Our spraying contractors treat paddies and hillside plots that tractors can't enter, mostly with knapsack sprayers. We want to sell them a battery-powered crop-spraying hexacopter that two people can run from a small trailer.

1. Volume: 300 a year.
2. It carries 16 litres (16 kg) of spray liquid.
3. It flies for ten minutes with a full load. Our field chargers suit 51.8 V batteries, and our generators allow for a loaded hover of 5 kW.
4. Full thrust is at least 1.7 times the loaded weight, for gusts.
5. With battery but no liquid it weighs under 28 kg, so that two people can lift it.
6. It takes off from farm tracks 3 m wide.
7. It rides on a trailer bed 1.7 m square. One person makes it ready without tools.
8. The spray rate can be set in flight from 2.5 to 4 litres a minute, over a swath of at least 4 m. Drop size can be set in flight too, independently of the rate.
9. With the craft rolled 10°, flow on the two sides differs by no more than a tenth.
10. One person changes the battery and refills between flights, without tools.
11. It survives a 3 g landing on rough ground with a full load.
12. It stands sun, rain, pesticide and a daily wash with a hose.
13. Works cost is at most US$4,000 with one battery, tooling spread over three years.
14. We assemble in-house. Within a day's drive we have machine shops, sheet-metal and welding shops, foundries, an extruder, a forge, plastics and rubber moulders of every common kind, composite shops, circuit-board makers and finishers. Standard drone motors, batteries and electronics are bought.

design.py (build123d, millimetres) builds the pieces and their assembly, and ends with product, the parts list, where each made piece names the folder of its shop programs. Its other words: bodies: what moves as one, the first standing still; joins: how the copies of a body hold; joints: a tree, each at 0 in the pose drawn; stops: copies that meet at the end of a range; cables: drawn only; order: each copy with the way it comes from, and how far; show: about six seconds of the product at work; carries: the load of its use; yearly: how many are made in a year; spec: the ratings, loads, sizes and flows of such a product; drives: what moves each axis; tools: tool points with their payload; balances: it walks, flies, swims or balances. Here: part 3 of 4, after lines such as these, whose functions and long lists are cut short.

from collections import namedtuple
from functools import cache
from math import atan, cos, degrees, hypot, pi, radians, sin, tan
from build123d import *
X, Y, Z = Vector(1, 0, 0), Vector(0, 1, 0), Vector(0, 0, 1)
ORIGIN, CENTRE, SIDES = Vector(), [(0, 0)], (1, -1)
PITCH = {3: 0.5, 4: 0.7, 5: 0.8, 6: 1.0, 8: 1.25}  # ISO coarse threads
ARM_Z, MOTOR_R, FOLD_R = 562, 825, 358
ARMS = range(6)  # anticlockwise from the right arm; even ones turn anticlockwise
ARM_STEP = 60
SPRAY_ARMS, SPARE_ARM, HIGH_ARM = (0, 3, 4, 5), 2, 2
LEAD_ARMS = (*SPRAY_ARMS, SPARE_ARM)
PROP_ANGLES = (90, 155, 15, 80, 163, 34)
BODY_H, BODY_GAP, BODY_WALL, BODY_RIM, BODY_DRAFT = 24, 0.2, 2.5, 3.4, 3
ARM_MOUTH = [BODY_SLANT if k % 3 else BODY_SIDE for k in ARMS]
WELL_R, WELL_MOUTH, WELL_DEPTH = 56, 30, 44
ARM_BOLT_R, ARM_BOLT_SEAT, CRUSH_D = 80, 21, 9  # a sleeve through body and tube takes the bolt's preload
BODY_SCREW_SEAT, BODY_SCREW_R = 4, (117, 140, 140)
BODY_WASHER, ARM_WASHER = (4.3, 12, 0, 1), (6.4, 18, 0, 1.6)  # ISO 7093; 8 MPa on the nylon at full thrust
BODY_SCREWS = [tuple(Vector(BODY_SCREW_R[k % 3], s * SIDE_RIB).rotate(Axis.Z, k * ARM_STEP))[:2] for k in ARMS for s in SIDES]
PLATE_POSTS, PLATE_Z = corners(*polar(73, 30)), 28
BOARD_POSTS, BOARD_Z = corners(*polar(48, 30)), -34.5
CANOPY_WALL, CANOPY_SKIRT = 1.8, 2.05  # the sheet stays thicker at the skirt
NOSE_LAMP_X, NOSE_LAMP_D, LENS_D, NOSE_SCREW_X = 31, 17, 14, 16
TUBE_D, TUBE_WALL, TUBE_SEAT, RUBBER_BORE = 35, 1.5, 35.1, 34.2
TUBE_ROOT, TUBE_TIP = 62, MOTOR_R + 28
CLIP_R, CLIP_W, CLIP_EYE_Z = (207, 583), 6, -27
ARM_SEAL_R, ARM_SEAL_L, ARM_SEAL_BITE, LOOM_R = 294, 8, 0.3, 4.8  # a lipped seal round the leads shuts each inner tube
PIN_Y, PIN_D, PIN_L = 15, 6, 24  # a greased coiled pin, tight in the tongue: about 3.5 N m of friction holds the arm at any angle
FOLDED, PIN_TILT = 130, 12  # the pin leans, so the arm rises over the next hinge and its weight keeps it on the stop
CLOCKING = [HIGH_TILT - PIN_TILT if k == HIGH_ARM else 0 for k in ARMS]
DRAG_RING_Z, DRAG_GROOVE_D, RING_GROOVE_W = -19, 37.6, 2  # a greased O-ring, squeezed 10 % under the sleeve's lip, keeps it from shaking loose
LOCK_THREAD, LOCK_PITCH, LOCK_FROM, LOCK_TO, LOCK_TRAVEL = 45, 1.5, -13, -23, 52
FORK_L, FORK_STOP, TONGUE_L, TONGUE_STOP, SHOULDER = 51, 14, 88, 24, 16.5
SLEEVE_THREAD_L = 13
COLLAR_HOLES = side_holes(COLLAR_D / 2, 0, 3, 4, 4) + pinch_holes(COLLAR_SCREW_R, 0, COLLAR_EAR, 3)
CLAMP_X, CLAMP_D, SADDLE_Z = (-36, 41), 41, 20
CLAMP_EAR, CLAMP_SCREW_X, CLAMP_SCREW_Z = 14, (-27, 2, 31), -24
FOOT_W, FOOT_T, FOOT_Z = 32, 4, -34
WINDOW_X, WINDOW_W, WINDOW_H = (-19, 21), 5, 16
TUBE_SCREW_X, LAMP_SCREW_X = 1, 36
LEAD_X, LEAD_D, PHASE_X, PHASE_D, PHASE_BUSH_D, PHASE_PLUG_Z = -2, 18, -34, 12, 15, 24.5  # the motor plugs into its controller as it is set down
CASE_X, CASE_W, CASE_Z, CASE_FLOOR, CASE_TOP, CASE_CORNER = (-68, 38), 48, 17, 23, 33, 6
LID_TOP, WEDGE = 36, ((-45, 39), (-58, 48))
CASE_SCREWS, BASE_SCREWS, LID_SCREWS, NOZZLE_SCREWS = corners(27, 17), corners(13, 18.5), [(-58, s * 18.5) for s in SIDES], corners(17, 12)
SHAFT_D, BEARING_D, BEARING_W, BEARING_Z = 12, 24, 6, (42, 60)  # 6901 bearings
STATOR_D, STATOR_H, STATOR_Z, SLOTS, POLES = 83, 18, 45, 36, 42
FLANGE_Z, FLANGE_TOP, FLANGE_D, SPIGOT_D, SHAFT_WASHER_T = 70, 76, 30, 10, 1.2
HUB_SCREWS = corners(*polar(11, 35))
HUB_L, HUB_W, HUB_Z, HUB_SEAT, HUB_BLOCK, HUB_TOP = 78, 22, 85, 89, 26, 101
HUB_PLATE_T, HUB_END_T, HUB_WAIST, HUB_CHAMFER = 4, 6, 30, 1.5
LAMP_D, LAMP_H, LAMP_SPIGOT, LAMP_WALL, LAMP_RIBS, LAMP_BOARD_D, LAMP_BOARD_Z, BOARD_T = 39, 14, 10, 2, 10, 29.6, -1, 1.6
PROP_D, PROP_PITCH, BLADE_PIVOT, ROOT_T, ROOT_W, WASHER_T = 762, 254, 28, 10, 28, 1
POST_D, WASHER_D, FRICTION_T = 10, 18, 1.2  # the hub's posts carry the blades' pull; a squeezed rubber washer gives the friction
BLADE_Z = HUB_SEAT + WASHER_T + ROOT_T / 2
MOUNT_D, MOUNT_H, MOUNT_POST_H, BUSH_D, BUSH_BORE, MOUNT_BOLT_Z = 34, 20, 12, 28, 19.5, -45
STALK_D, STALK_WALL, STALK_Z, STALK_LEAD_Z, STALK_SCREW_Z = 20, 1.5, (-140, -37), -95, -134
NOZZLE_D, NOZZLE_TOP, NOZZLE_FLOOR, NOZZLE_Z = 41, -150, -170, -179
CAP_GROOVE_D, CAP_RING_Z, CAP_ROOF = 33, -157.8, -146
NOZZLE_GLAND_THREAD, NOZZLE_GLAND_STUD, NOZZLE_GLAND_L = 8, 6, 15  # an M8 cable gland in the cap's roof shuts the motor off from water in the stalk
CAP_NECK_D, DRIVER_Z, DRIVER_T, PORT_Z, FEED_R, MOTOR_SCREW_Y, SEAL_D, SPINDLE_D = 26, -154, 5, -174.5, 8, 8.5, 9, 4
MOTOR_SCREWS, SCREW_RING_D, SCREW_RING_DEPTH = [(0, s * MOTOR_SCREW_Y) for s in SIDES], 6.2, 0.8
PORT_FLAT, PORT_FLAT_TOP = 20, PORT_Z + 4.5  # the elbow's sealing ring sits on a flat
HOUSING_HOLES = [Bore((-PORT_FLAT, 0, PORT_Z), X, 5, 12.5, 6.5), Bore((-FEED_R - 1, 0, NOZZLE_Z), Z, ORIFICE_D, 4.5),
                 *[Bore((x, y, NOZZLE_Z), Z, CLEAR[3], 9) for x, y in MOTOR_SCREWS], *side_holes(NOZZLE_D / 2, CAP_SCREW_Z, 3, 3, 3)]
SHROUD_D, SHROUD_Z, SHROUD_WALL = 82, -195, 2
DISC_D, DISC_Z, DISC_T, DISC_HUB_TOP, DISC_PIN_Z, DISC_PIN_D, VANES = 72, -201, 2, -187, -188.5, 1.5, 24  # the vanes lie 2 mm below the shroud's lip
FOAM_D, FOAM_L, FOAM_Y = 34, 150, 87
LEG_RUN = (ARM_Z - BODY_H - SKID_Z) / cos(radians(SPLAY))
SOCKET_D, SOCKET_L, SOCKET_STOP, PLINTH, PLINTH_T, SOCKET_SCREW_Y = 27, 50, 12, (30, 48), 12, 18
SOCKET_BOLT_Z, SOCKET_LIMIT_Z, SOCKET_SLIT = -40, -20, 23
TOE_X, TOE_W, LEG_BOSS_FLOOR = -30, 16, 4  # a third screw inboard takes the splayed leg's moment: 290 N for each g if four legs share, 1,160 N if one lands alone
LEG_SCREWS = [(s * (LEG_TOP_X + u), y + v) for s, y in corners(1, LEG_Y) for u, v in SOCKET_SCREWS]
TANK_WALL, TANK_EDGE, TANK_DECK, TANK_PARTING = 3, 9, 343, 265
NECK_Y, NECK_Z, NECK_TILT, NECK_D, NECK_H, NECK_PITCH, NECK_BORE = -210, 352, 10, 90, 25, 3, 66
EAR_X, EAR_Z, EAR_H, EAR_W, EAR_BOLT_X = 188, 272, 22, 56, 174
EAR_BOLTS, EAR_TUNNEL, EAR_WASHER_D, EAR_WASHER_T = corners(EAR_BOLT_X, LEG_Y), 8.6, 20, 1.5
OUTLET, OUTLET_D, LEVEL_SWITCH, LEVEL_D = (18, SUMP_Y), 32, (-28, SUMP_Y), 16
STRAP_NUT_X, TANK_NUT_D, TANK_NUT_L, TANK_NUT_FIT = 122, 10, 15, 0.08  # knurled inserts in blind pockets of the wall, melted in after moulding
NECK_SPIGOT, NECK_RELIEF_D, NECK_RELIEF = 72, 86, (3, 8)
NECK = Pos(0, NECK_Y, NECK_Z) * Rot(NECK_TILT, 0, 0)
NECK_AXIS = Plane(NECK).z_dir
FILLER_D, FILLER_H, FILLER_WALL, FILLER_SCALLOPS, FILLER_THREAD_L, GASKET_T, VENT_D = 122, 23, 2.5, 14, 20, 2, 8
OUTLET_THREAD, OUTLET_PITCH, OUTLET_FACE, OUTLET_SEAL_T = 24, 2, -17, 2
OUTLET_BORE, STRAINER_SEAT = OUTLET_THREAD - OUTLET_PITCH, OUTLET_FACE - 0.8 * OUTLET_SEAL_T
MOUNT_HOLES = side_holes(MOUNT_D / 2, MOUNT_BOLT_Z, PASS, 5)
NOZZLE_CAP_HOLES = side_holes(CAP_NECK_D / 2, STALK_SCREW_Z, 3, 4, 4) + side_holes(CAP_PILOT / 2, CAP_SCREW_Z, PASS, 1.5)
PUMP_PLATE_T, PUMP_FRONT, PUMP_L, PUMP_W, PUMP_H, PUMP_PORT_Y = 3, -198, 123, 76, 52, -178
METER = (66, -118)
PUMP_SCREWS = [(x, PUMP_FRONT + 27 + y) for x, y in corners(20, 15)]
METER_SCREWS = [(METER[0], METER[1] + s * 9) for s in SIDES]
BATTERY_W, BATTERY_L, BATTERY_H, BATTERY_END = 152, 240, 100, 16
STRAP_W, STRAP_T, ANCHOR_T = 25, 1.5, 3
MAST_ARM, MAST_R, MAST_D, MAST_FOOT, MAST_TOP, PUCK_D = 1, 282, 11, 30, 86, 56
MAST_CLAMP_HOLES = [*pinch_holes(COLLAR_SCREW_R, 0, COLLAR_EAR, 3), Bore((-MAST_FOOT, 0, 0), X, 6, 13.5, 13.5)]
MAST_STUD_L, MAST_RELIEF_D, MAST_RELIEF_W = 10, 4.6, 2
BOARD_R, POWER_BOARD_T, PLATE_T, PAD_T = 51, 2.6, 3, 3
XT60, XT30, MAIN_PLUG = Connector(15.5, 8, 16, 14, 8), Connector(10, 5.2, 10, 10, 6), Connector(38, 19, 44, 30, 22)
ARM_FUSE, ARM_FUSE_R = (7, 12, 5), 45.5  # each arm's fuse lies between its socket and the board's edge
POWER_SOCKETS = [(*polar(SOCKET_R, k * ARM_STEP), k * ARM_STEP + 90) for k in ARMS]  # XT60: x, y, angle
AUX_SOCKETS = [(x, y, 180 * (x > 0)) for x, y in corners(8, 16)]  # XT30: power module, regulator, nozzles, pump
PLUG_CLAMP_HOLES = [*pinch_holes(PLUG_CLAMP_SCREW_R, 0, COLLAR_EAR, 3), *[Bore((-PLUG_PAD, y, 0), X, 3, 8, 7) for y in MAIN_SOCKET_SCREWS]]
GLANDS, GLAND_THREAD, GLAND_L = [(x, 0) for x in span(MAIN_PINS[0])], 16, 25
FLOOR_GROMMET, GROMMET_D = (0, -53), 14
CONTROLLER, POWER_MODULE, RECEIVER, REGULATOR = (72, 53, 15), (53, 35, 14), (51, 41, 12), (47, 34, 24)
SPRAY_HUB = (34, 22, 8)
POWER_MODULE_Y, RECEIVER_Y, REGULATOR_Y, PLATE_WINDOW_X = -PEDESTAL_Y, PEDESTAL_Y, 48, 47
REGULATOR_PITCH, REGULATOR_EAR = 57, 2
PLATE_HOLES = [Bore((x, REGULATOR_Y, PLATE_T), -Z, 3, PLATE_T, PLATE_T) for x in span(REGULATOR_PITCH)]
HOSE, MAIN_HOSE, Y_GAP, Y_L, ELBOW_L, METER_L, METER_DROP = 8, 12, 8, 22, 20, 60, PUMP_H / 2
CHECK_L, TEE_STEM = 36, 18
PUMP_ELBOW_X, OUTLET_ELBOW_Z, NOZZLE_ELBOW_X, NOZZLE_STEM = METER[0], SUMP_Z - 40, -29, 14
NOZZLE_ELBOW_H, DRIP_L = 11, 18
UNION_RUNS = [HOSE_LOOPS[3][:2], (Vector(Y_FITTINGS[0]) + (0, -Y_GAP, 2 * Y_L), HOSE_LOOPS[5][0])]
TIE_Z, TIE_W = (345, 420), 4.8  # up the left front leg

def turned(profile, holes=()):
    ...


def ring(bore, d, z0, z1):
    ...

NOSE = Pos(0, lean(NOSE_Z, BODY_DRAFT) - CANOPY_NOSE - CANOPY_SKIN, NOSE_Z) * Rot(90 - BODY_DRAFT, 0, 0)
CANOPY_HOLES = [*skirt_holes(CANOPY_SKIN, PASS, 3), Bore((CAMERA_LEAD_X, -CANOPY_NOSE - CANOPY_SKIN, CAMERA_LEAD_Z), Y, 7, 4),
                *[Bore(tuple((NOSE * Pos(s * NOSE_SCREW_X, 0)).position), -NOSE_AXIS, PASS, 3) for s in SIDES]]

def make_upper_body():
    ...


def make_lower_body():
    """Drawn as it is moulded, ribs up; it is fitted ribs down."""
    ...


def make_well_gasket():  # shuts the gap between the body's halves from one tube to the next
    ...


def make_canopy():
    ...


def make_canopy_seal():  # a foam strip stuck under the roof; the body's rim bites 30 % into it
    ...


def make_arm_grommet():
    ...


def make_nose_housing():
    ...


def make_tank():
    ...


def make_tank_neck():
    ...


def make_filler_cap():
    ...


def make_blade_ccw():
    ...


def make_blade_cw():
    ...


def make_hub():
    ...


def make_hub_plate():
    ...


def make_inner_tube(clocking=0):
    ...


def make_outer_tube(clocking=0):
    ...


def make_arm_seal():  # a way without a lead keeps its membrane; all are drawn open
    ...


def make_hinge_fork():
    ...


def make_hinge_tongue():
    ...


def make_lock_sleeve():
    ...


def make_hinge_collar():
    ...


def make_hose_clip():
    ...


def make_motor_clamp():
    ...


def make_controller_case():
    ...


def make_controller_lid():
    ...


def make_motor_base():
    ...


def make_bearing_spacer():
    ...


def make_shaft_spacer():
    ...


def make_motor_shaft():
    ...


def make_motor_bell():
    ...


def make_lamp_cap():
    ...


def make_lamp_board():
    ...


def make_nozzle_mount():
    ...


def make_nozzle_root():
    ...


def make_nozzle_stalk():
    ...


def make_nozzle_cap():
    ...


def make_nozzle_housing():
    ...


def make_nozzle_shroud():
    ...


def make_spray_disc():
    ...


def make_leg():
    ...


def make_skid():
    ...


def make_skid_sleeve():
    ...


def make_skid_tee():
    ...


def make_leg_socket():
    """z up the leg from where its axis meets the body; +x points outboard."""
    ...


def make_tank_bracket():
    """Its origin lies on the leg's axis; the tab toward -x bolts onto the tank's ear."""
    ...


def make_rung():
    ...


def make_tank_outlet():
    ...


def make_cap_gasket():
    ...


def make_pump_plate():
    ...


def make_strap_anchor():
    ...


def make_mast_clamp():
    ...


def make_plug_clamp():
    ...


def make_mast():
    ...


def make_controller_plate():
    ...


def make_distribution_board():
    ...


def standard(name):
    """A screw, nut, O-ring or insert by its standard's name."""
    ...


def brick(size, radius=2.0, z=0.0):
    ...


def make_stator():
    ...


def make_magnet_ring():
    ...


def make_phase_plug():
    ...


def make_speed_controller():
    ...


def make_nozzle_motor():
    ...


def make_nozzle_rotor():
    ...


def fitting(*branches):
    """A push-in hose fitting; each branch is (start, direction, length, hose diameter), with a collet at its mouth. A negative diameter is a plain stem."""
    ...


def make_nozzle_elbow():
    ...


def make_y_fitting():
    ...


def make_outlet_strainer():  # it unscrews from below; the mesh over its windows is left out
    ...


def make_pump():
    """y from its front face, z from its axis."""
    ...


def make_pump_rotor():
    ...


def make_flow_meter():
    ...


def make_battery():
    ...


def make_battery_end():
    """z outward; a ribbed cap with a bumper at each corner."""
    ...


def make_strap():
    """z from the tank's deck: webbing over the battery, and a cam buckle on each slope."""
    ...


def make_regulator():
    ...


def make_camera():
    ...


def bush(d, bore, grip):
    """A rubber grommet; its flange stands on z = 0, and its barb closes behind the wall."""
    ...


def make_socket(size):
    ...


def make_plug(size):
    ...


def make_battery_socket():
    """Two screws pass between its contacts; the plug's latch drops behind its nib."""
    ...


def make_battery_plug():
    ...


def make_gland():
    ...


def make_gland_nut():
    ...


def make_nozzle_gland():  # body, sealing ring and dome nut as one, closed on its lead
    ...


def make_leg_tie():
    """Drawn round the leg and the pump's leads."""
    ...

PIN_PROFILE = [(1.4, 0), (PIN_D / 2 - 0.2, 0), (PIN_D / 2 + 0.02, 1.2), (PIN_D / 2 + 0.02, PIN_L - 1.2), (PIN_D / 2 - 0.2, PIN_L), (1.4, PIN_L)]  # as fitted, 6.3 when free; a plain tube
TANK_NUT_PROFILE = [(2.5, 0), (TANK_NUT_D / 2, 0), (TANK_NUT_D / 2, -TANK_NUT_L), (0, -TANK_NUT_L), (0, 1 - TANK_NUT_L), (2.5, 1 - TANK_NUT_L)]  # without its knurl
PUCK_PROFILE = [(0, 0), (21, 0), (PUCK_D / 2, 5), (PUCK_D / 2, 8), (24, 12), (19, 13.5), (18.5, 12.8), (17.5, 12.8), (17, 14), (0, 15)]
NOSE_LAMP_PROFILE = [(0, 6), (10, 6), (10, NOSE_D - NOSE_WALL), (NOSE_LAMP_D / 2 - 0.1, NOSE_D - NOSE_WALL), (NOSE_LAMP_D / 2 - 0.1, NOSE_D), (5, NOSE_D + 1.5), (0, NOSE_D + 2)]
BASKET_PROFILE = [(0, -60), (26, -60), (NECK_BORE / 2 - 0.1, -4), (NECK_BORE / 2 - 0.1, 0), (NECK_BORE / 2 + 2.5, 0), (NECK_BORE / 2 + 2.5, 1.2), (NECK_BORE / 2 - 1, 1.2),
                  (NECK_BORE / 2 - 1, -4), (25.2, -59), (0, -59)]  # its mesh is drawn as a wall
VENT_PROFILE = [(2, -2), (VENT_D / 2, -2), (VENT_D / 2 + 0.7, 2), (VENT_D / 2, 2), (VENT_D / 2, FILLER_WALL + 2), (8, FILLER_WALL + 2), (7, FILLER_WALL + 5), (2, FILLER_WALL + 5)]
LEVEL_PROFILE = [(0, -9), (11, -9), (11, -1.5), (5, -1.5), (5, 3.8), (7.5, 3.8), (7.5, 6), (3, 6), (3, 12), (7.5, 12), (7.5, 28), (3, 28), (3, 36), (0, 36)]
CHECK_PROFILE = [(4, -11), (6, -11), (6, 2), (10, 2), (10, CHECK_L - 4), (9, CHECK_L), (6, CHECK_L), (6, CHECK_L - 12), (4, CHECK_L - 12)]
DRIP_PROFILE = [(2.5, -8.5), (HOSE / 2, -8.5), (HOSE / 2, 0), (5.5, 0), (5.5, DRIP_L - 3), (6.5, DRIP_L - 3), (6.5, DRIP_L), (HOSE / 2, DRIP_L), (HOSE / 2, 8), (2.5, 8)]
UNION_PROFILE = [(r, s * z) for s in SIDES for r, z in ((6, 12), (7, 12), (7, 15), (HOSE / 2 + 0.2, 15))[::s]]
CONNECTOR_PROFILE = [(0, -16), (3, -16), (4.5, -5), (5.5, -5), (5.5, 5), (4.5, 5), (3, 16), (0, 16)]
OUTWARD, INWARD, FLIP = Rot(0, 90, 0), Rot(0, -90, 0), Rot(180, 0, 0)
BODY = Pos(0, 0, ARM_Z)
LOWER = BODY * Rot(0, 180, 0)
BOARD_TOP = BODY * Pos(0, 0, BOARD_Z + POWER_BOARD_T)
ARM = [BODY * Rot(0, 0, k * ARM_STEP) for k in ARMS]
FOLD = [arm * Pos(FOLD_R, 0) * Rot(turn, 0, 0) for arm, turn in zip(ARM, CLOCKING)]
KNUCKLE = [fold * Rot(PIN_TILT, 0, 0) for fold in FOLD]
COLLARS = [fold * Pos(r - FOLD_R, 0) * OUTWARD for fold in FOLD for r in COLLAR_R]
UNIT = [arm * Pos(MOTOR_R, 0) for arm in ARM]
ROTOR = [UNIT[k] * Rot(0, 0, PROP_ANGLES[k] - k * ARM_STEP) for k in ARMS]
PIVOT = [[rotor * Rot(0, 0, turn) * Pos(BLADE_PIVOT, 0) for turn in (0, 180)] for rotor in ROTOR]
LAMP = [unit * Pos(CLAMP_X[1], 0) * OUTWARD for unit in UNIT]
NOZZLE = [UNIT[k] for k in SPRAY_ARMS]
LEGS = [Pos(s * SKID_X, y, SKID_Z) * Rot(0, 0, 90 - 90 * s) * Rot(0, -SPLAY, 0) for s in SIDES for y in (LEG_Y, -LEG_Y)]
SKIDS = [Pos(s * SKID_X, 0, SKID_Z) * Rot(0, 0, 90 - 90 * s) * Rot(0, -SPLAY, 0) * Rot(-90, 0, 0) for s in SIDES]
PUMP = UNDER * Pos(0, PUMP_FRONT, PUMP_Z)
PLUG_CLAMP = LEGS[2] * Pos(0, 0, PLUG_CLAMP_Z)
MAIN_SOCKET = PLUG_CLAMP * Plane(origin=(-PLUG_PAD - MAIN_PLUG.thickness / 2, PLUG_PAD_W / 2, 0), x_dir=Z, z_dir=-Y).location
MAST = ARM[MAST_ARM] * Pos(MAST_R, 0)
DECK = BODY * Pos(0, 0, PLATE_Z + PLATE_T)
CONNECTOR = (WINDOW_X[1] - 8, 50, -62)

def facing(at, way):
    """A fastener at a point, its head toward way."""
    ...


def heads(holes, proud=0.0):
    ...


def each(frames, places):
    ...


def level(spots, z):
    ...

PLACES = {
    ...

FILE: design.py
    "Skid sleeve": each(SKIDS, [Pos(0, 0, FOAM_Y), FLIP * Pos(0, 0, FOAM_Y)]),
    "Leg socket": each(LEGS, level(CENTRE, LEG_RUN)),
    "Leg bolt": each(LEGS, [facing((0, SOCKET_D / 2, LEG_RUN + SOCKET_BOLT_Z), Y)]),
    "Leg nut": each(LEGS, [facing((0, -SOCKET_D / 2, LEG_RUN + SOCKET_BOLT_Z), -Y)]),
    "Limit screw": each(LEGS, [facing((-SOCKET_D / 2, 0, LEG_RUN + SOCKET_LIMIT_Z), -X)]),
    "Lower body": [LOWER],
    "Body washer": each([BODY], each(level(BODY_SCREWS, 0), [side * Pos(0, 0, BODY_SCREW_SEAT) for side in (Pos(), FLIP)])),
    "Body nut": each([BODY], each(level(BODY_SCREWS, -BODY_SCREW_SEAT - BODY_WASHER[3]), [FLIP])),
    "Well gasket": each(ARM, level(CENTRE, -BODY_GAP)),
    "Gland": each([LOWER], level(GLANDS, WELL_DEPTH)),

    "Gland nut": each([BODY], level(GLANDS, BODY_WALL - WELL_DEPTH)),
    "Board insert": each([BODY], level(BOARD_POSTS, BOARD_Z)),
    "Floor grommet": [BODY * Pos(*FLOOR_GROMMET, -WELL_DEPTH) * FLIP],
    "Leg washer": each([BODY], level(LEG_SCREWS, LEG_BOSS_FLOOR - BODY_H)),
    "Leg socket screw": each([BODY], level(LEG_SCREWS, LEG_BOSS_FLOOR + 1 - BODY_H)),
    "Distribution board": [BODY * Pos(0, 0, BOARD_Z)],
    "Board screw": each([BOARD_TOP], level(BOARD_POSTS, 0)),
    "Arm fuse": [BOARD_TOP * Rot(0, 0, k * ARM_STEP) * Pos(ARM_FUSE_R, 0) for k in ARMS],
    "Motor socket": [BOARD_TOP * Pos(x, y) * Rot(0, 0, turn) for x, y, turn in POWER_SOCKETS],
    "Motor plug": [BOARD_TOP * Pos(x, y, XT60.socket) * Rot(0, 0, turn) for x, y, turn in POWER_SOCKETS],
    "Outlet socket": [BOARD_TOP * Pos(x, y) * Rot(0, 0, turn) for x, y, turn in AUX_SOCKETS],
    "Outlet plug": [BOARD_TOP * Pos(x, y, XT30.socket) * Rot(0, 0, turn) for x, y, turn in AUX_SOCKETS],
    "Plug clamp": [PLUG_CLAMP],
    "Plug clamp screw": each([PLUG_CLAMP], heads(PLUG_CLAMP_HOLES[:1])),
    "Socket screw": each([PLUG_CLAMP], heads(PLUG_CLAMP_HOLES[2:], MAIN_PLUG.thickness)),
    "Battery socket": [MAIN_SOCKET],
    "Battery plug": [MAIN_SOCKET * Pos(0, 0, MAIN_PLUG.socket)],
    "Leg tie": [LEGS[3] * Pos(0, 0, z) for z in TIE_Z],
    "Hose union": [facing((Vector(a) + b) / 2, Vector(b) - a) for a, b in UNION_RUNS],
    **dict.fromkeys(["Inner tube", "Outer tube"], [ARM[k] * OUTWARD for k in ARMS if k != HIGH_ARM]),
    **dict.fromkeys(["High inner tube", "High outer tube"], [ARM[HIGH_ARM] * OUTWARD]),
    "Arm seal": each(ARM, [Pos(ARM_SEAL_R, 0) * OUTWARD]),
    **dict.fromkeys(["Upper body", "Canopy", "Canopy seal"], [BODY]),
    "Plate insert": each([BODY], level(PLATE_POSTS, PLATE_Z)),
    "Body screw": each([BODY], level(BODY_SCREWS, BODY_SCREW_SEAT + BODY_WASHER[3])),
    "Crush sleeve": each(ARM, [Pos(ARM_BOLT_R, 0)]),
    "Arm washer": each(ARM, [side * Pos(ARM_BOLT_R, 0, ARM_BOLT_SEAT) for side in (Pos(), FLIP)]),
    "Arm bolt": each(ARM, [Pos(ARM_BOLT_R, 0, ARM_BOLT_SEAT + ARM_WASHER[3])]),
    "Arm nut": each(ARM, [FLIP * Pos(ARM_BOLT_R, 0, ARM_BOLT_SEAT + ARM_WASHER[3])]),
    "Arm grommet": [ARM[k] * Plane.YZ.offset(ARM_MOUTH[k]).location for k in ARMS],
    "Hose clip": each(ARM, [Pos(r, 0) * OUTWARD for r in CLIP_R]),
    **dict.fromkeys(["Hinge fork", "Lock sleeve"], each(KNUCKLE, [OUTWARD])),
    "Hinge tongue": each(KNUCKLE, [INWARD]),
    "Drag ring": each(KNUCKLE, [INWARD * Pos(0, 0, DRAG_RING_Z)]),
    "Hinge pin": each(KNUCKLE, [Pos(0, PIN_Y, PIN_L / 2) * FLIP]),
    "Hinge collar": COLLARS,
    "Collar screw": each(COLLARS, heads(COLLAR_HOLES[2:3])),
    "Hinge side screw": each(COLLARS, heads(COLLAR_HOLES[:2])),
    **dict.fromkeys(["Motor clamp", "Controller case", "Speed controller", "Controller lid", "Motor base", "Bearing spacer", "Stator"], UNIT),
    "Clamp screw": each(UNIT, [facing((x, CLAMP_EAR / 2, CLAMP_SCREW_Z), Y) for x in CLAMP_SCREW_X]),
    "Clamp side screw": each(UNIT, [facing((x, s * CLAMP_D / 2, 0), s * Y) for x in (TUBE_SCREW_X, LAMP_SCREW_X) for s in SIDES]),
    "Case screw": each(UNIT, level(CASE_SCREWS, CASE_FLOOR)),
    "Lid screw": each(UNIT, level(LID_SCREWS, LID_TOP)),
    "Motor screw": each(UNIT, level(BASE_SCREWS, STATOR_Z)),
    "Phase bush": each(UNIT, [Pos(PHASE_X, 0, LID_TOP)]),
    "Phase plug": UNIT,
    "Lead bush": each(UNIT, [Pos(LEAD_X, 0, CASE_FLOOR)]),
    "Bearing outer ring": each(UNIT, [Pos(0, 0, z) for z in BEARING_Z]),
    "Bearing inner ring": each(UNIT, [Pos(0, 0, z) for z in BEARING_Z]),
    **dict.fromkeys(["Motor shaft", "Shaft spacer", "Motor bell", "Magnet ring", "Hub", "Hub plate"], ROTOR),
    "Shaft washer": each(ROTOR, [Pos(0, 0, BEARING_Z[0] - SHAFT_WASHER_T)]),
    "Shaft screw": each(ROTOR, [Pos(0, 0, BEARING_Z[0] - SHAFT_WASHER_T) * FLIP]),
    "Blade CCW": each(sum(PIVOT[0::2], []), level(CENTRE, BLADE_Z)),
    "Blade CW": each(sum(PIVOT[1::2], []), level(CENTRE, BLADE_Z)),
    "Blade washer": each(sum(PIVOT, []), level(CENTRE, HUB_SEAT)),
    "Friction washer": each(sum(PIVOT, []), level(CENTRE, HUB_TOP - FRICTION_T)),
    "Blade bolt": each(sum(PIVOT, []), level(CENTRE, HUB_TOP + HUB_END_T)),
    "Blade nut": each(sum(PIVOT, []), [Pos(0, 0, HUB_Z) * FLIP]),
    "Hub screw": each(ROTOR, level(HUB_SCREWS, HUB_TOP + HUB_PLATE_T)),
    "Lamp cap": LAMP,
    "Lamp board": each(LAMP, level(CENTRE, LAMP_BOARD_Z)),
    **dict.fromkeys(["Nozzle mount", "Nozzle root", "Nozzle stalk", "Nozzle cap", "Nozzle driver", "Nozzle housing", "Nozzle seal", "Nozzle motor", "Nozzle rotor",
                     "Nozzle shroud", "Spray disc"], NOZZLE),
    "Mount screw": each(NOZZLE, each(level(NOZZLE_SCREWS, FOOT_Z - MOUNT_POST_H), [FLIP])),
    "Stalk bolt": each(NOZZLE, heads(MOUNT_HOLES[:1])),
    "Stalk nut": each(NOZZLE, heads(MOUNT_HOLES[1:])),
    "Stalk screw": each(NOZZLE, heads(NOZZLE_CAP_HOLES[:2])),
    "Shroud screw": each(NOZZLE, [Pos(0, s * MOTOR_SCREW_Y, NOZZLE_Z - SHROUD_WALL) * FLIP for s in SIDES]),
    "Cap ring": each(NOZZLE, level(CENTRE, CAP_RING_Z)),
    "Nozzle gland": each(NOZZLE, level(CENTRE, STALK_Z[0])),
    "Cap screw": each(NOZZLE, heads(HOUSING_HOLES[-2:])),
    "Drip valve": each(NOZZLE, [Pos(NOZZLE_ELBOW_X, 0, PORT_Z + NOZZLE_ELBOW_H)]),
    "Screw ring": each(NOZZLE, level(MOTOR_SCREWS, NOZZLE_FLOOR - SCREW_RING_DEPTH / 2)),
    "Disc pin": each(NOZZLE, [facing((-5, 0, DISC_PIN_Z), X)]),
    "Disc nut": each(NOZZLE, [Pos(0, 0, DISC_Z) * FLIP]),
    "Nozzle elbow": each(NOZZLE, [Pos(NOZZLE_ELBOW_X, 0, PORT_Z)]),
    "Arm bush": each([UNIT[k] for k in LEAD_ARMS], [facing((WINDOW_X[1], CLAMP_D / 2, 0), Y)]),
    "Stalk bush": each(NOZZLE, [facing((0, STALK_D / 2, STALK_LEAD_Z), Y)]),
    "Blind bush": [UNIT[MAST_ARM] * facing((WINDOW_X[1], CLAMP_D / 2, 0), Y)],
    "Nozzle plug": each(NOZZLE, [Pos(CONNECTOR)]),
    "Mast clamp": [MAST * OUTWARD],
    "Mast screw": each([MAST * OUTWARD], heads(MAST_CLAMP_HOLES[:1])),
    "Mast": [MAST],
    "Antenna": [MAST * Pos(0, 0, MAST_TOP)],
    "Controller plate": [BODY * Pos(0, 0, PLATE_Z)],
    "Spray hub": [BODY * Pos(0, 0, PLATE_Z - SPRAY_HUB[2])],
    "Plate screw": each([DECK], level(PLATE_POSTS, 0)),
    "Controller pad": [DECK],
    "Flight controller": [DECK * Pos(0, 0, PAD_T)],
    "Regulator": [DECK * Pos(0, REGULATOR_Y)],
    "Regulator screw": each([BODY * Pos(0, 0, PLATE_Z)], heads(PLATE_HOLES, REGULATOR_EAR)),
    "Power module": [BODY * Pos(0, POWER_MODULE_Y, BODY_H)],
    "Receiver": [BODY * Pos(0, RECEIVER_Y, BODY_H)],
    "Canopy screw": each([BODY], heads(CANOPY_HOLES[:4])),
    **dict.fromkeys(["Nose housing", "Camera"], [BODY * NOSE]),
    "Nose lamp": [BODY * NOSE * Pos(s * NOSE_LAMP_X, 0) for s in SIDES],
    "Nose screw": [BODY * NOSE * Pos(s * NOSE_SCREW_X, 0, -CANOPY_SKIRT) * FLIP for s in SIDES],
    **dict.fromkeys(["Battery", "Battery strap"], level(CENTRE, TANK_DECK)),
    "Battery end": [Pos(0, s * (BATTERY_L / 2 - BATTERY_END), TANK_DECK + BATTERY_H / 2) * Rot(-90 * s, 0, 0) for s in SIDES],
    "Strap anchor": [Pos(s * STRAP_NUT_X, 0, TANK_DECK + STRAP_T) for s in SIDES],
    "Anchor screw": [Pos(s * STRAP_NUT_X, 0, TANK_DECK + STRAP_T + ANCHOR_T) for s in SIDES],
}

STANDARD = {
    "Pump screw": "ISO10642 M4x12", "Pump plate screw": "ISO7380 M5x12", "Tank screw": "ISO7380 M5x40", "Ear nut": "ISO10511 M5", "Rung screw": "ISO4762 M5x40",
    "Tee screw": "TAPPING 2.9x9.5", "Leg bolt": "ISO4762 M4x35", "Leg nut": "ISO10511 M4", "Limit screw": "ISO4762 M3x8",
    "Body nut": "ISO10511 M4", "Board insert": "INSERT M3x4", "Plate insert": "INSERT M3x4", "Leg socket screw": "ISO4762 M5x16",
    "Board screw": "ISO7380 M3x6", "Body screw": "ISO4762 M4x20", "Arm bolt": "ISO4762 M6x55", "Arm nut": "ISO10511 M6",
    "Drag ring": "ORING 37.6x1.5", "Collar screw": "ISO4762 M3x12", "Hinge side screw": "ISO7380 M3x6", "Clamp screw": "ISO4762 M3x12",
    "Clamp side screw": "ISO7380 M3x6", "Case screw": "ISO10642 M3x8", "Lid screw": "ISO4762 M3x10", "Motor screw": "ISO4762 M3x20",
    "Shaft screw": "ISO7380 M5x10", "Blade bolt": "ISO7380 M5x30", "Blade nut": "ISO10511 M5", "Hub screw": "ISO10642 M3x35",
    "Mount screw": "ISO4762 M3x16", "Stalk bolt": "ISO4762 M3x40", "Stalk nut": "ISO10511 M3", "Stalk screw": "ISO7380 M3x5",
    "Shroud screw": "ISO7380 M3x16", "Cap ring": "ORING 33x1.5", "Cap screw": "ISO4026 M3x4", "Screw ring": "ORING 4x1",
    "Disc nut": "ISO10511 M4", "Mast screw": "ISO4762 M3x12", "Plate screw": "ISO7380 M3x8", "Regulator screw": "ISO7380 M3x5",
    "Canopy screw": "TAPPING 2.9x9.5", "Nose screw": "TAPPING 2.9x9.5", "Anchor screw": "ISO7380 M5x12",
    "Leg washer": "ISO7089 M5", "Plug clamp screw": "ISO4762 M3x12", "Socket screw": "ISO4762 M3x25",
}


def copies(name, piece=None):
    """A piece at each of its places; without a piece, the standard part of that name."""
    piece = standard(STANDARD[name]) if piece is None else piece
    return [place * piece for place in PLACES[name]]


if __name__ == "__main__":
    assembly = Compound(children=[
        *copies("Tank", make_tank()),  # Tank
        *copies("Tank nut", turned(TANK_NUT_PROFILE)),  # Tank nut
        *copies("Tank outlet", make_tank_outlet()),  # Tank outlet
        *copies("Outlet strainer", make_outlet_strainer()),  # Outlet strainer
        *copies("Outlet seal", ring(OUTLET_THREAD, 32, 0, OUTLET_SEAL_T)),  # Outlet seal
        *copies("Outlet elbow", fitting((ORIGIN, -X, ELBOW_L, MAIN_HOSE), (ORIGIN, Z, ELBOW_L + 3, -MAIN_HOSE))),  # Outlet elbow
        *copies("Level switch", turned(LEVEL_PROFILE)),  # Level switch
        *copies("Tank neck", make_tank_neck()),  # Tank neck
        *copies("Level seal", bush(LEVEL_D + 1, 10, TANK_WALL)),  # Level seal
        *copies("Neck strainer", turned(BASKET_PROFILE)),  # Neck strainer
        *copies("Cap gasket", make_cap_gasket()),  # Cap gasket
        *copies("Filler cap", make_filler_cap()),  # Filler cap
        *copies("Vent valve", turned(VENT_PROFILE)),  # Vent valve
        *copies("Pump plate", make_pump_plate()),  # Pump plate
        *copies("Pump", make_pump()),  # Pump
        *copies("Pump rotor", make_pump_rotor()),  # Pump rotor
        *copies("Pump cover", brick((50, 46, 3), 6)),  # Pump cover
        *copies("Pump inlet", fitting((-8 * X, -X, ELBOW_L - 8, MAIN_HOSE), (-8 * X, X, 19, -MAIN_HOSE))),  # Pump inlet
        *copies("Pump elbow", fitting((ORIGIN, Y, ELBOW_L, MAIN_HOSE), (ORIGIN, -X, PUMP_ELBOW_X - PUMP_W / 2 + 11, -MAIN_HOSE))),  # Pump elbow
        *copies("Flow meter", make_flow_meter()),  # Flow meter
        *copies("Pump screw"),  # Pump screw
        *copies("Pump plate screw"),  # Pump plate screw
        *copies("Check valve", turned(CHECK_PROFILE)),  # Check valve
        *copies("Hose tee", fitting(*[(ORIGIN, way, ELBOW_L, MAIN_HOSE) for way in (X, -X)], (ORIGIN, -Y, TEE_STEM + 11, -MAIN_HOSE))),  # Hose tee
        *copies("Y fitting", make_y_fitting()),  # Y fitting
        *copies("Tank bracket", make_tank_bracket()),  # Tank bracket
        *copies("Tank screw"),  # Tank screw
        *copies("Ear spacer", ring(5.3, 8, 0, EAR_H)),  # Ear spacer
        *copies("Ear washer", ring(5.3, EAR_WASHER_D, 0, EAR_WASHER_T)),  # Ear washer
        *copies("Ear nut"),  # Ear nut
        *copies("Leg", make_leg()),  # Leg
        *copies("Skid tee", make_skid_tee()),  # Skid tee
        *copies("Rung", make_rung()),  # Rung
        *copies("Rung screw"),  # Rung screw
        *copies("Skid", make_skid()),  # Skid
        *copies("Tee screw"),  # Tee screw
        *copies("Skid sleeve", make_skid_sleeve()),  # Skid sleeve
        *copies("Leg socket", make_leg_socket()),  # Leg socket
        *copies("Leg bolt"),  # Leg bolt
        *copies("Leg nut"),  # Leg nut
        *copies("Limit screw"),  # Limit screw
        *copies("Lower body", make_lower_body()),  # Lower body
        *copies("Body nut"),  # Body nut
        *copies("Body washer", ring(*BODY_WASHER)),  # Body washer
        *copies("Well gasket", make_well_gasket()),  # Well gasket
        *copies("Gland", make_gland()),  # Gland
        *copies("Gland nut", make_gland_nut()),  # Gland nut
        *copies("Leg washer", ring(5.3, 10, 0, 1)),  # Leg washer
        *copies("Board insert"),  # Board insert
        *copies("Floor grommet", bush(GROMMET_D, 11, BODY_WALL)),  # Floor grommet
        *copies("Leg socket screw"),  # Leg socket screw
        *copies("Distribution board", make_distribution_board()),  # Distribution board
        *copies("Board screw"),  # Board screw
        *copies("Arm fuse", brick(ARM_FUSE, 1)),  # Arm fuse
        *copies("Motor socket", make_socket(XT60)),  # Motor socket
        *copies("Motor plug", make_plug(XT60)),  # Motor plug
        *copies("Outlet socket", make_socket(XT30)),  # Outlet socket
        *copies("Outlet plug", make_plug(XT30)),  # Outlet plug
        *copies("Plug clamp", make_plug_clamp()),  # Plug clamp
        *copies("Plug clamp screw"),  # Plug clamp screw
        *copies("Socket screw"),  # Socket screw
        *copies("Battery socket", make_battery_socket()),  # Battery socket
        *copies("Battery plug", make_battery_plug()),  # Battery plug
        *copies("Leg tie", make_leg_tie()),  # Leg tie
        *copies("Hose union", turned(UNION_PROFILE)),  # Hose union
        *copies("Inner tube", make_inner_tube()),  # Inner tube
        *copies("High inner tube", make_inner_tube(CLOCKING[HIGH_ARM])),  # High inner tube
        *copies("Arm seal", make_arm_seal()),  # Arm seal
        *copies("Upper body", make_upper_body()),  # Upper body
        *copies("Canopy", make_canopy()),  # Canopy
        *copies("Canopy seal", make_canopy_seal()),  # Canopy seal
        *copies("Plate insert"),  # Plate insert
        *copies("Body screw"),  # Body screw
        *copies("Arm bolt"),  # Arm bolt
        *copies("Arm nut"),  # Arm nut
        *copies("Crush sleeve", ring(ARM_WASHER[0], CRUSH_D, -ARM_BOLT_SEAT, ARM_BOLT_SEAT)),  # Crush sleeve
        *copies("Arm washer", ring(*ARM_WASHER)),  # Arm washer
        *copies("Arm grommet", make_arm_grommet()),  # Arm grommet
        *copies("Hose clip", make_hose_clip()),  # Hose clip
        *copies("Hinge fork", make_hinge_fork()),  # Hinge fork
        *copies("Lock sleeve", make_lock_sleeve()),  # Lock sleeve
        *copies("Hinge tongue", make_hinge_tongue()),  # Hinge tongue
        *copies("Drag ring"),  # Drag ring
        *copies("Hinge pin", turned(PIN_PROFILE)),  # Hinge pin
        *copies("Hinge collar", make_hinge_collar()),  # Hinge collar
        *copies("Collar screw"),  # Collar screw
        *copies("Hinge side screw"),  # Hinge side screw
        *copies("Outer tube", make_outer_tube()),  # Outer tube
        *copies("High outer tube", make_outer_tube(CLOCKING[HIGH_ARM])),  # High outer tube
        *copies("Motor clamp", make_motor_clamp()),  # Motor clamp
        *copies("Controller case", make_controller_case()),  # Controller case
        *copies("Speed controller", make_speed_controller()),  # Speed controller
        *copies("Controller lid", make_controller_lid()),  # Controller lid
        *copies("Motor base", make_motor_base()),  # Motor base
        *copies("Bearing spacer", make_bearing_spacer()),  # Bearing spacer
        *copies("Stator", make_stator()),  # Stator
        *copies("Clamp screw"),  # Clamp screw
        *copies("Clamp side screw"),  # Clamp side screw
        *copies("Case screw"),  # Case screw
        *copies("Lid screw"),  # Lid screw
        *copies("Motor screw"),  # Motor screw
        *copies("Phase bush", bush(PHASE_BUSH_D, PHASE_D - 0.5, LID_TOP - CASE_TOP)),  # Phase bush
        *copies("Phase plug", make_phase_plug()),  # Phase plug
        *copies("Lead bush", ring(LEAD_D - 3, LEAD_D + 0.2, -10, 0)),  # Lead bush
        *copies("Bearing outer ring", ring(16.5, BEARING_D, 0, BEARING_W)),  # Bearing outer ring
        *copies("Bearing inner ring", ring(SHAFT_D, 15.8, 0, BEARING_W)),  # Bearing inner ring
        *copies("Motor shaft", make_motor_shaft()),  # Motor shaft
        *copies("Shaft spacer", make_shaft_spacer()),  # Shaft spacer
        *copies("Motor bell", make_motor_bell()),  # Motor bell
        *copies("Magnet ring", make_magnet_ring()),  # Magnet ring
        *copies("Hub", make_hub()),  # Hub
        *copies("Hub plate", make_hub_plate()),  # Hub plate
        *copies("Shaft washer", ring(5.3, 15, 0, SHAFT_WASHER_T)),  # Shaft washer
        *copies("Shaft screw"),  # Shaft screw
        *copies("Blade CCW", make_blade_ccw()),  # Blade CCW
        *copies("Blade CW", make_blade_cw()),  # Blade CW
        *copies("Blade washer", ring(POST_D + 0.2, WASHER_D, 0, WASHER_T)),  # Blade washer
        *copies("Friction washer", ring(POST_D + 0.2, WASHER_D, 0, FRICTION_T)),  # Friction washer
        *copies("Blade bolt"),  # Blade bolt
        *copies("Blade nut"),  # Blade nut
        *copies("Hub screw"),  # Hub screw
        *copies("Lamp cap", make_lamp_cap()),  # Lamp cap
        *copies("Lamp board", make_lamp_board()),  # Lamp board
        *copies("Nozzle mount", make_nozzle_mount()),  # Nozzle mount
        *copies("Nozzle root", make_nozzle_root()),  # Nozzle root
        *copies("Nozzle stalk", make_nozzle_stalk()),  # Nozzle stalk
        *copies("Nozzle cap", make_nozzle_cap()),  # Nozzle cap
        *copies("Nozzle driver", brick((20, 20, DRIVER_T), 4, DRIVER_Z)),  # Nozzle driver
        *copies("Nozzle housing", make_nozzle_housing()),  # Nozzle housing
        *copies("Nozzle seal", ring(SPINDLE_D, SEAL_D + 0.2, NOZZLE_FLOOR - 3, NOZZLE_FLOOR)),  # Nozzle seal
        *copies("Nozzle motor", make_nozzle_motor()),  # Nozzle motor
        *copies("Nozzle rotor", make_nozzle_rotor()),  # Nozzle rotor
        *copies("Nozzle shroud", make_nozzle_shroud()),  # Nozzle shroud
        *copies("Spray disc", make_spray_disc()),  # Spray disc
        *copies("Mount screw"),  # Mount screw
        *copies("Stalk bolt"),  # Stalk bolt
        *copies("Stalk nut"),  # Stalk nut
        *copies("Stalk screw"),  # Stalk screw
        *copies("Shroud screw"),  # Shroud screw
        *copies("Cap ring"),  # Cap ring
        *copies("Nozzle gland", make_nozzle_gland()),  # Nozzle gland
        *copies("Screw ring"),  # Screw ring
        *copies("Disc pin", ring(0.9, DISC_PIN_D + 0.06, 0, 10)),  # Disc pin
        *copies("Disc nut"),  # Disc nut
        *copies("Nozzle elbow", make_nozzle_elbow()),  # Nozzle elbow
        *copies("Drip valve", turned(DRIP_PROFILE)),  # Drip valve
        *copies("Cap screw"),  # Cap screw
        *copies("Arm bush", bush(WINDOW_W, 3.6, 4.8)),  # Arm bush
        *copies("Stalk bush", bush(WINDOW_W, 3.6, 2)),  # Stalk bush
        *copies("Blind bush", bush(WINDOW_W, 0, 4.8)),  # Blind bush
        *copies("Nozzle plug", turned(CONNECTOR_PROFILE)),  # Nozzle plug
        *copies("Mast clamp", make_mast_clamp()),  # Mast clamp
        *copies("Mast screw"),  # Mast screw
        *copies("Mast", make_mast()),  # Mast
        *copies("Antenna", turned(PUCK_PROFILE)),  # Antenna
        *copies("Controller plate", make_controller_plate()),  # Controller plate
        *copies("Spray hub", brick(SPRAY_HUB)),  # Spray hub
        *copies("Plate screw"),  # Plate screw
        *copies("Controller pad", brick((60, 44, PAD_T))),  # Controller pad
        *copies("Flight controller", brick(CONTROLLER, 5)),  # Flight controller
        *copies("Regulator", make_regulator()),  # Regulator
        *copies("Regulator screw"),  # Regulator screw
        *copies("Power module", brick(POWER_MODULE)),  # Power module
        *copies("Receiver", brick(RECEIVER)),  # Receiver
        *copies("Canopy screw"),  # Canopy screw
        *copies("Nose housing", make_nose_housing()),  # Nose housing
        *copies("Camera", make_camera()),  # Camera
        *copies("Nose lamp", turned(NOSE_LAMP_PROFILE)),  # Nose lamp
        *copies("Nose screw"),  # Nose screw
        *copies("Battery", make_battery()),  # Battery
        *copies("Battery strap", make_strap()),  # Battery strap
        *copies("Battery end", make_battery_end()),  # Battery end
        *copies("Strap anchor", make_strap_anchor()),  # Strap anchor
        *copies("Anchor screw"),  # Anchor screw
    ])

# ======== The product

ALU, SHEET_ALU, NYLON = "aluminium 6061-T6", "aluminium 5052-H32", "PA6-GF30"
BLACK, CARBON, SILVER, PLASTIC, RUBBER = "#17181b anodised aluminium", "#222428 plastic", "aluminium", "black plastic", "black rubber"
MADE = {  # name: material, finish
    **dict.fromkeys(["Tank", "Tank neck", "Tank outlet"], ("HDPE", "white plastic")), "Filler cap": ("PP", PLASTIC), "Cap gasket": ("rubber EPDM", RUBBER),
    "Pump plate": (SHEET_ALU, BLACK), "Strap anchor": (SHEET_ALU, BLACK), "Controller plate": (SHEET_ALU, BLACK),
    **dict.fromkeys(["Tank bracket", "Rung", "Skid", "Leg socket", "Lock sleeve", "Hinge collar", "Nozzle stalk", "Nozzle cap",
                     "Mast clamp", "Mast", "Plug clamp"], (ALU, BLACK)),
    **dict.fromkeys(["Hinge fork", "Hinge tongue", "Leg"], ("aluminium 7075-T6", BLACK)),
    **dict.fromkeys(["Motor clamp", "Controller case", "Controller lid", "Motor base", "Bearing spacer", "Shaft spacer", "Motor bell", "Hub", "Hub plate"], (ALU, SILVER)),
    **dict.fromkeys(["Skid tee", "Lower body", "Upper body", "Nozzle mount"], (NYLON, PLASTIC)),
    **dict.fromkeys(["Blade CCW", "Blade CW"], (NYLON, "#2c3038 plastic")),
    **dict.fromkeys(["Nozzle shroud", "Spray disc"], ("PA6", PLASTIC)),
    **dict.fromkeys(["Arm grommet", "Hose clip", "Well gasket"], ("rubber EPDM", RUBBER)),
    "Distribution board": ("FR4", "green plastic"), "Lamp board": ("FR4", "white plastic"),
    "Skid sleeve": ("foam", "#2e3033 rubber"), "Canopy": ("ASA", "#f01e38 plastic"), "Nose housing": ("ASA", PLASTIC),
    "Motor shaft": ("stainless steel 303", "stainless steel"), "Lamp cap": ("PC", "clear"), "Nozzle root": ("silicone", RUBBER),
    "Nozzle housing": (ALU, "#77797f anodised aluminium"),
}
STAINLESS = {"material": "stainless steel 304", "finish": "stainless steel"}
PUMP_NAME = "brushless motor 44-60 V 150 W with driver and diaphragm pump head, 5 L/min 0.35 MPa IP67"
MOTOR_NAME = "frameless outrunner motor 8318 100 KV 36N42P 60 V 34 A"
SPINNER_NAME = "brushless motor 2816 60 V 45 W 8000 rpm with ball bearings"
LEVEL_NAME = "float level switch 5 V, fitted from outside by its compression seal"
BATTERY_NAME = "lithium battery pack 14S 51.8 V 20 Ah with protection and thermistor"
TUBE_NAME = "roll-wrapped 3K carbon-fibre tube 35 h9 x 32, {} long, drilled by its maker"
BEARING_NAME = "deep groove ball bearing 6901-2RS C3, 12 x 24 x 6"
BOUGHT = {  # name: what is ordered, material, finish, grams
    **dict.fromkeys(["Inner tube", "High inner tube"], (TUBE_NAME.format(FOLD_R - FORK_STOP - TUBE_ROOT), "carbon fibre", CARBON, 69)),
    **dict.fromkeys(["Outer tube", "High outer tube"], (TUBE_NAME.format(TUBE_TIP - FOLD_R - TONGUE_STOP), "carbon fibre", CARBON, 115)),
    "Arm seal": ("split membrane cable seal 32 mm, four ways", "rubber EPDM", RUBBER, 4),
    "Crush sleeve": ("spacer sleeve 6.4 x 9 x 42", "stainless steel 304", "stainless steel", 10),
    "Ear spacer": ("spacer sleeve 5.3 x 8 x 22", "stainless steel 304", "stainless steel", 5),
    "Arm washer": ("large washer ISO 7093 M6", "stainless steel 304", "stainless steel", 2.8),
    "Body washer": ("large washer ISO 7093 M4", "stainless steel 304", "stainless steel", 0.8),
    "Ear washer": ("mudguard washer 5.3 x 20 x 1.5", "stainless steel 304", "stainless steel", 3.5),
    "Bearing outer ring": (BEARING_NAME, "bearing steel 100Cr6", "steel", 7), "Bearing inner ring": (BEARING_NAME, "bearing steel 100Cr6", "steel", 4),
    "Gland": ("cable gland M16 x 1.5 IP68 with sealing washer", "PA6", PLASTIC, 7), "Gland nut": ("gland lock nut M16 x 1.5", "PA6", PLASTIC, 1),
    "Leg tie": ("cable tie clip 4.8 mm", "PA6", PLASTIC, 1),
    "Hose union": ("push-in straight union 8 mm", "acetal (POM)", "#2a4fb0 plastic", 5),
    "Drip valve": ("push-in stem check valve 8 mm, opens at 0.3 bar", "stainless steel 316", "stainless steel", 9),
    "Tank nut": ("blind knurled heat-set insert M5, 10 x 15", "stainless steel 304", "stainless steel", 7),
    "Outlet strainer": ("screw-in suction strainer M24 x 2, 50 mesh, 12 mm push-in port", "PP", PLASTIC, 16),
    "Outlet seal": ("flat seal 24 x 32 x 2", "rubber EPDM", RUBBER, 1),
    "Check valve": ("push-in stem check valve 12 mm, opens at 0.1 bar", "acetal (POM)", PLASTIC, 14),  # keeps the pump primed
    "Neck strainer": ("filler basket strainer 66 mm", "PP", "white plastic", 12),
    "Vent valve": ("umbrella vent valve 8 mm", "rubber EPDM", RUBBER, 1),
    "Floor grommet": ("cable grommet 14 mm", "rubber EPDM", RUBBER, 1),
    "Level switch": (LEVEL_NAME, "PP", PLASTIC, 11), "Level seal": (LEVEL_NAME, "rubber EPDM", RUBBER, 1),
    **dict.fromkeys(["Outlet elbow", "Pump elbow"], ("push-in stem elbow 12 mm", "acetal (POM)", PLASTIC, 10)),
    "Pump inlet": ("push-in stem adapter 12 mm", "acetal (POM)", "#2a4fb0 plastic", 7),
    "Hose tee": ("push-in stem tee 12 mm", "acetal (POM)", "#18244c plastic", 16),
    "Y fitting": ("push-in Y connector 12 to 8 mm", "acetal (POM)", "#18244c plastic", 15),
    "Nozzle elbow": ("push-in swivel elbow M5 with sealing ring, for 8 mm hose", "acetal (POM)", PLASTIC, 6),
    "Pump": (PUMP_NAME, NYLON, PLASTIC, 298), "Pump rotor": (PUMP_NAME, "stainless steel 304", "steel", 75), "Pump cover": (PUMP_NAME, ALU, "#9a9ca0 paint", 15),
    "Flow meter": ("turbine flow meter 5 V 0.3-6 L/min, 12 mm push-in", "acetal (POM)", PLASTIC, 40),
    "Arm fuse": ("surface-mount fuse 80 A 75 V DC", "FR4", "white plastic", 1),
    "Motor socket": ("XT60 board socket 60 A", "PA6", "#e8a317 plastic", 3), "Motor plug": ("XT60 plug 60 A", "PA6", "#e8a317 plastic", 4),
    "Outlet socket": ("XT30 board socket 30 A", "PA6", "#e8a317 plastic", 1), "Outlet plug": ("XT30 plug 30 A", "PA6", "#e8a317 plastic", 1),
    "Battery socket": ("sealed anti-spark cable socket 10 mm 200 A, 400 A peak, for screw mounting", "PA6", PLASTIC, 45),
    "Battery plug": ("sealed anti-spark plug 10 mm 200 A, 400 A peak, with thumb latch", "PA6", "#e8541c plastic", 45),
    "Speed controller": ("potted field-oriented speed controller 60 V 80 A with phase socket and 12 V lamp output", "PA6", PLASTIC, 80),
    "Stator": (MOTOR_NAME, "electrical steel M270-35A", "copper", 340), "Magnet ring": (MOTOR_NAME, "mild steel S235", "black paint", 125),
    "Hinge pin": ("heavy coiled spring pin ISO 8748 6 x 24", "stainless steel 420", "stainless steel", 4),
    "Disc pin": ("spring pin ISO 8752 1.5 x 10", "stainless spring steel 301", "stainless steel", 0.1),
    "Blade washer": ("thrust washer 10.2 x 18 x 1", "PTFE", "white plastic", 0.4), "Friction washer": ("rubber washer 10.2 x 18 x 1.2", "rubber EPDM", RUBBER, 0.3),
    "Shaft washer": ("large washer ISO 7093 M5", "stainless steel 304", "stainless steel", 1.5),
    "Nozzle driver": ("potted brushless driver 60 V 3 A", "PA6", PLASTIC, 8), "Nozzle seal": ("shaft lip seal 4 x 9 x 3 FKM", "rubber FKM", RUBBER, 0.3),
    "Nozzle motor": (SPINNER_NAME, ALU, "steel", 42), "Nozzle rotor": (SPINNER_NAME, "stainless steel 304", "stainless steel", 10),
    "Spray hub": ("four-way nozzle junction box 60 V 8 A with signal splitter", "PA6", PLASTIC, 12),
    "Phase bush": ("cable grommet 15 mm", "rubber EPDM", RUBBER, 0.5), "Lead bush": ("rubber cable sleeve 15 x 18 x 10", "rubber EPDM", RUBBER, 1),
    "Phase plug": ("keyed round three-pole plug 12 mm 60 A", "PA6", "#e8a317 plastic", 4), "Blind bush": ("blind grommet 5 mm", "rubber EPDM", RUBBER, 0.2),
    **dict.fromkeys(["Arm bush", "Stalk bush"], ("cable grommet 5 mm", "rubber EPDM", RUBBER, 0.1)),
    "Nozzle plug": ("sealed in-line plug 4 pins 5 A", "PA6", PLASTIC, 8),
    "Nozzle gland": ("cable gland M8 x 1.25 IP68 with sealing ring, for cable 3 to 5", "PA6", PLASTIC, 2),

    "Antenna": ("GNSS receiver and compass puck 5 V 0.5 W", "ASA", "white plastic", 45),
    "Canopy seal": ("self-adhesive soft EPDM foam strip 14 x 20", "foam", RUBBER, 20),
    "Controller pad": ("double-sided foam pad 3 mm", "foam", "grey rubber", 2),
    "Flight controller": ("flight controller 5 V 3 W with inertial sensors and barometer, 8 motor outputs", ALU, "black paint", 87),
    "Regulator": ("regulator 15-60 V to 12 V 6 A", ALU, "aluminium", 55), "Power module": ("power module 60 V to 5 V 3 A", ALU, "black paint", 40),
    "Receiver": ("radio receiver 2.4 GHz 12 channels 5 V 1 W", "ABS", "dark grey plastic", 20),
    "Camera": ("camera module 12 V 1.5 W", "ABS", PLASTIC, 14), "Nose lamp": ("LED lamp module 12 V 1 W with lens", "PC", "white plastic", 6),
    "Battery": (BATTERY_NAME, "ABS", "#333c4b plastic", 6000), "Battery end": (BATTERY_NAME, "ABS", "#d5d6e0 plastic", 150),
    "Battery strap": ("webbing strap 25 mm with two cam buckles", "fabric", RUBBER, 45),
}


def thread(male, d, start, end, pitch=None):
    return {"male": male, "d": d, "pitch": pitch or PITCH[d], "from": list(start), "to": list(end)}


def on_axis(male, d, z0, z1, pitch=None):
    return thread(male, d, (0, 0, z0), (0, 0, z1), pitch)


THREADS = {
    "Tank neck": [on_axis(True, NECK_D, NECK_RELIEF[1], NECK_H - 2, NECK_PITCH)],
    "Tank outlet": [on_axis(False, OUTLET_THREAD, OUTLET_FACE, TANK_WALL, OUTLET_PITCH)],
    "Outlet strainer": [on_axis(True, OUTLET_THREAD, STRAINER_SEAT, TANK_WALL, OUTLET_PITCH)],
    "Filler cap": [on_axis(False, NECK_D, -FILLER_THREAD_L, -NECK_PITCH, NECK_PITCH)],
    "Hinge fork": [on_axis(True, LOCK_THREAD, LOCK_FROM, LOCK_TO, LOCK_PITCH)],
    "Lock sleeve": [on_axis(False, LOCK_THREAD, LOCK_TO, LOCK_TO + SLEEVE_THREAD_L, LOCK_PITCH)],
    "Mast": [on_axis(True, 6, MAST_FOOT - MAST_STUD_L, MAST_FOOT - MAST_RELIEF_W)],
    "Mast clamp": [thread(False, 6, (-MAST_FOOT, 0, 0), (-TUBE_D / 2, 0, 0))],
    "Tank nut": [on_axis(False, 5, 0, 1 - TANK_NUT_L)],
    "Gland": [on_axis(True, GLAND_THREAD, 0, -8, 1.5)],
    "Gland nut": [on_axis(False, GLAND_THREAD, 0, 4, 1.5)],
    "Nozzle gland": [on_axis(True, NOZZLE_GLAND_THREAD, 0, -NOZZLE_GLAND_STUD)],
    "Pump": [thread(False, 4, (x, y - PUMP_FRONT, PUMP_H / 2), (x, y - PUMP_FRONT, PUMP_H / 2 - 11)) for x, y in PUMP_SCREWS],
    "Flow meter": [thread(False, 4, (0, y - METER[1], 0), (0, y - METER[1], -11)) for _, y in METER_SCREWS],
    "Nozzle motor": [thread(False, 3, (0, s * MOTOR_SCREW_Y, NOZZLE_FLOOR), (0, s * MOTOR_SCREW_Y, NOZZLE_FLOOR + 6.5)) for s in SIDES],
    "Nozzle rotor": [on_axis(True, SPINDLE_D, DISC_Z + 2, DISC_Z - 6)],
    "Nozzle elbow": [thread(True, 5, (-NOZZLE_ELBOW_X - PORT_FLAT, 0, 0), (NOZZLE_STEM, 0, 0))],
}


def names(piece):
    return [f"{piece}-{i + 1}" for i in range(len(PLACES[piece]))]


def share(k, count, *pieces):
    """Of the copies of these pieces, those that belong to the k-th of count like groups."""
    return [name for piece in pieces for i, name in enumerate(names(piece)) if i * count // len(PLACES[piece]) == k]


def place_of(copy):
    piece, _, number = copy.rpartition("-")
    return PLACES[piece][int(number) - 1]


def spot(frame, *point):
    return list((frame * Pos(*point)).position)


def heading(frame, way):
    return list((frame * Pos(way)).position - frame.position)


def tube_name(tube, k):
    return f"High {tube.lower()}-1" if k == HIGH_ARM else f"{tube}-{k + (k < HIGH_ARM)}"


def blade_name(b):
    return f"Blade {'CW' if b // 2 % 2 else 'CCW'}-{b // 4 * 2 + b % 2 + 1}"


BLADES = range(2 * len(ARMS))
WINDOW_BUSHES = list(zip((*LEAD_ARMS, MAST_ARM), names("Arm bush") + names("Blind bush")))
ON_ARM = ["Hinge tongue", "Drag ring", "Lead bush", "Motor clamp", "Clamp screw", "Clamp side screw", "Controller case", "Case screw", "Speed controller", "Controller lid",
          "Lid screw", "Motor base", "Phase bush", "Phase plug", "Motor screw", "Bearing outer ring", "Bearing spacer", "Stator", "Lamp cap", "Lamp board"]
ON_BOTH_TUBES = ["Hinge collar", "Collar screw", "Hinge side screw", "Hose clip"]
ON_NOZZLE = ["Nozzle mount", "Nozzle root", "Nozzle stalk", "Nozzle cap", "Nozzle driver", "Nozzle housing", "Nozzle seal", "Nozzle motor", "Nozzle shroud", "Nozzle gland",
             "Cap ring", "Cap screw", "Drip valve", "Screw ring", "Mount screw", "Stalk bolt", "Stalk nut", "Stalk screw", "Shroud screw", "Nozzle elbow", "Stalk bush", "Nozzle plug"]
ON_ROTOR = ["Motor shaft", "Shaft spacer", "Bearing inner ring", "Shaft washer", "Shaft screw", "Motor bell", "Magnet ring", "Hub", "Hub plate", "Hub screw", "Blade washer",
            "Friction washer", "Blade bolt", "Blade nut"]

# ---- Bodies, joints and drives
UNSCREWED = LOCK_FROM - LOCK_TO  # the sleeve turns off the fork's thread over this length, then slides back on the tongue
BLADE_SWING = 96  # the root meets the hub's block
FOLD_ORDER = [(HIGH_ARM - k) % len(ARMS) for k in ARMS]  # one at a time, clockwise from the high arm; they open in the reverse order
PARKED = [26 if k == FOLD_ORDER[-1] else 5 for k in ARMS]  # each propeller stands so far off its arm, clear of the next motor
IN_LINE = [(k * ARM_STEP - PROP_ANGLES[k] + 90) % 180 - 90 - PARKED[k] for k in ARMS]
bodies = {"frame": [], "pump rotor": ["Pump rotor-1"], "filler cap": ["Filler cap-1", "Cap gasket-1", "Vent valve-1"]}
joints = [
    {"name": "pump", "type": "hinge", "on": "frame", "moves": "pump rotor", "at": spot(PUMP, 0, PUMP_L - 30, 0), "axis": heading(PUMP, Y)},
    {"name": "filler cap", "type": "screw", "on": "frame", "moves": "filler cap", "at": spot(NECK, 0, 0, NECK_H / 2), "axis": list(NECK_AXIS), "pitch": NECK_PITCH,
     "range": [0, 2340], "comes_out": True},
]
drives = [{"joint": "pump", "by": ["Pump-1", "Pump rotor-1"], "rated": 0.35, "peak": 0.45, "speed": 18000}]
stops = []
# Rotors: 0.0955 N m/A gives 3.2 N m at the rated 34 A and 4.7 at the controllers' limit of 50 A. They are governed at 4500 rpm, which takes 43 A and 48.5 V
# and lifts 126 N each, 1.9 times the loaded weight.
for k in ARMS:
    n, ahead = k + 1, [m + 1 for m in FOLD_ORDER[:FOLD_ORDER.index(k)]]
    bodies[f"arm {n}"] = [tube_name("Outer tube", k)] + share(k, len(ARMS), *ON_ARM) + share(2 * k + 1, 2 * len(ARMS), *ON_BOTH_TUBES)
    bodies[f"sleeve {n}"] = [f"Lock sleeve-{n}"]
    bodies[f"rotor {n}"] = share(k, len(ARMS), *ON_ROTOR)
    ready = {**{f"rotor {m + 1}": IN_LINE[m] for m in ARMS}, **{f"lock {m}.slide": LOCK_TRAVEL for m in (n, *ahead)},
             **{f"fold {m}": FOLDED for m in ahead}}
    joints += [
        {"name": f"fold {n}", "type": "hinge", "on": "frame", "moves": f"arm {n}", "at": spot(KNUCKLE[k], 0, PIN_Y, 0), "axis": heading(KNUCKLE[k], Z),
         "range": [0, FOLDED], "after": ready, "holds_by": [f"Hinge pin-{n}", f"Hinge tongue-{n}"]},
        # A union nut: captive on the folding half, it screws onto the fixed half and slides once it is off that thread
        {"name": f"lock {n}", "type": "turn-slide", "on": f"arm {n}", "moves": f"sleeve {n}", "at": spot(FOLD[k], 0, 0, 0), "axis": heading(FOLD[k], X),
         "range": [0, LOCK_TRAVEL], "holds_by": [f"Lock sleeve-{n}", f"Hinge fork-{n}"]},
        {"name": f"rotor {n}", "type": "hinge", "on": f"arm {n}", "moves": f"rotor {n}", "at": spot(UNIT[k], 0, 0, BEARING_Z[1]), "axis": list(Z)},
    ]
    stops += [{"joint": f"fold {n}", "at": angle, "between": [f"Hinge tongue-{n}", f"Hinge fork-{n}"]} for angle in (0, FOLDED)]
    drives.append({"joint": f"rotor {n}", "by": [f"Stator-{n}", f"Magnet ring-{n}"], "rated": 3.2, "peak": 4.7, "speed": 27000})
for k, copy in WINDOW_BUSHES:
    bodies[f"arm {k + 1}"].append(copy)
for b in BLADES:
    bodies[f"blade {b + 1}"] = [blade_name(b)]
    joints.append({"name": f"blade {b + 1}", "type": "hinge", "on": f"rotor {b // 2 + 1}", "moves": f"blade {b + 1}", "at": spot(PIVOT[b // 2][b % 2], 0, 0, BLADE_Z),
                   "axis": list(Z), "range": [-BLADE_SWING, BLADE_SWING], "holds_by": [f"Friction washer-{b + 1}", blade_name(b)]})
for i, k in enumerate(SPRAY_ARMS):
    bodies[f"arm {k + 1}"] += share(i, len(SPRAY_ARMS), *ON_NOZZLE)
    bodies[f"disc {i + 1}"] = share(i, len(SPRAY_ARMS), "Nozzle rotor", "Spray disc", "Disc pin", "Disc nut")
    joints.append({"name": f"disc {i + 1}", "type": "hinge", "on": f"arm {k + 1}", "moves": f"disc {i + 1}", "at": spot(UNIT[k], 0, 0, NOZZLE_FLOOR), "axis": list(Z)})
    drives.append({"joint": f"disc {i + 1}", "by": [f"Nozzle motor-{i + 1}", f"Nozzle rotor-{i + 1}"], "rated": 0.05, "peak": 0.1, "speed": 48000})


def joined(first, second, how):
    """Each copy of the first piece with its copy of the second."""
    return [[name, names(second)[i * len(PLACES[second]) // len(PLACES[first])], how] for i, name in enumerate(names(first))]
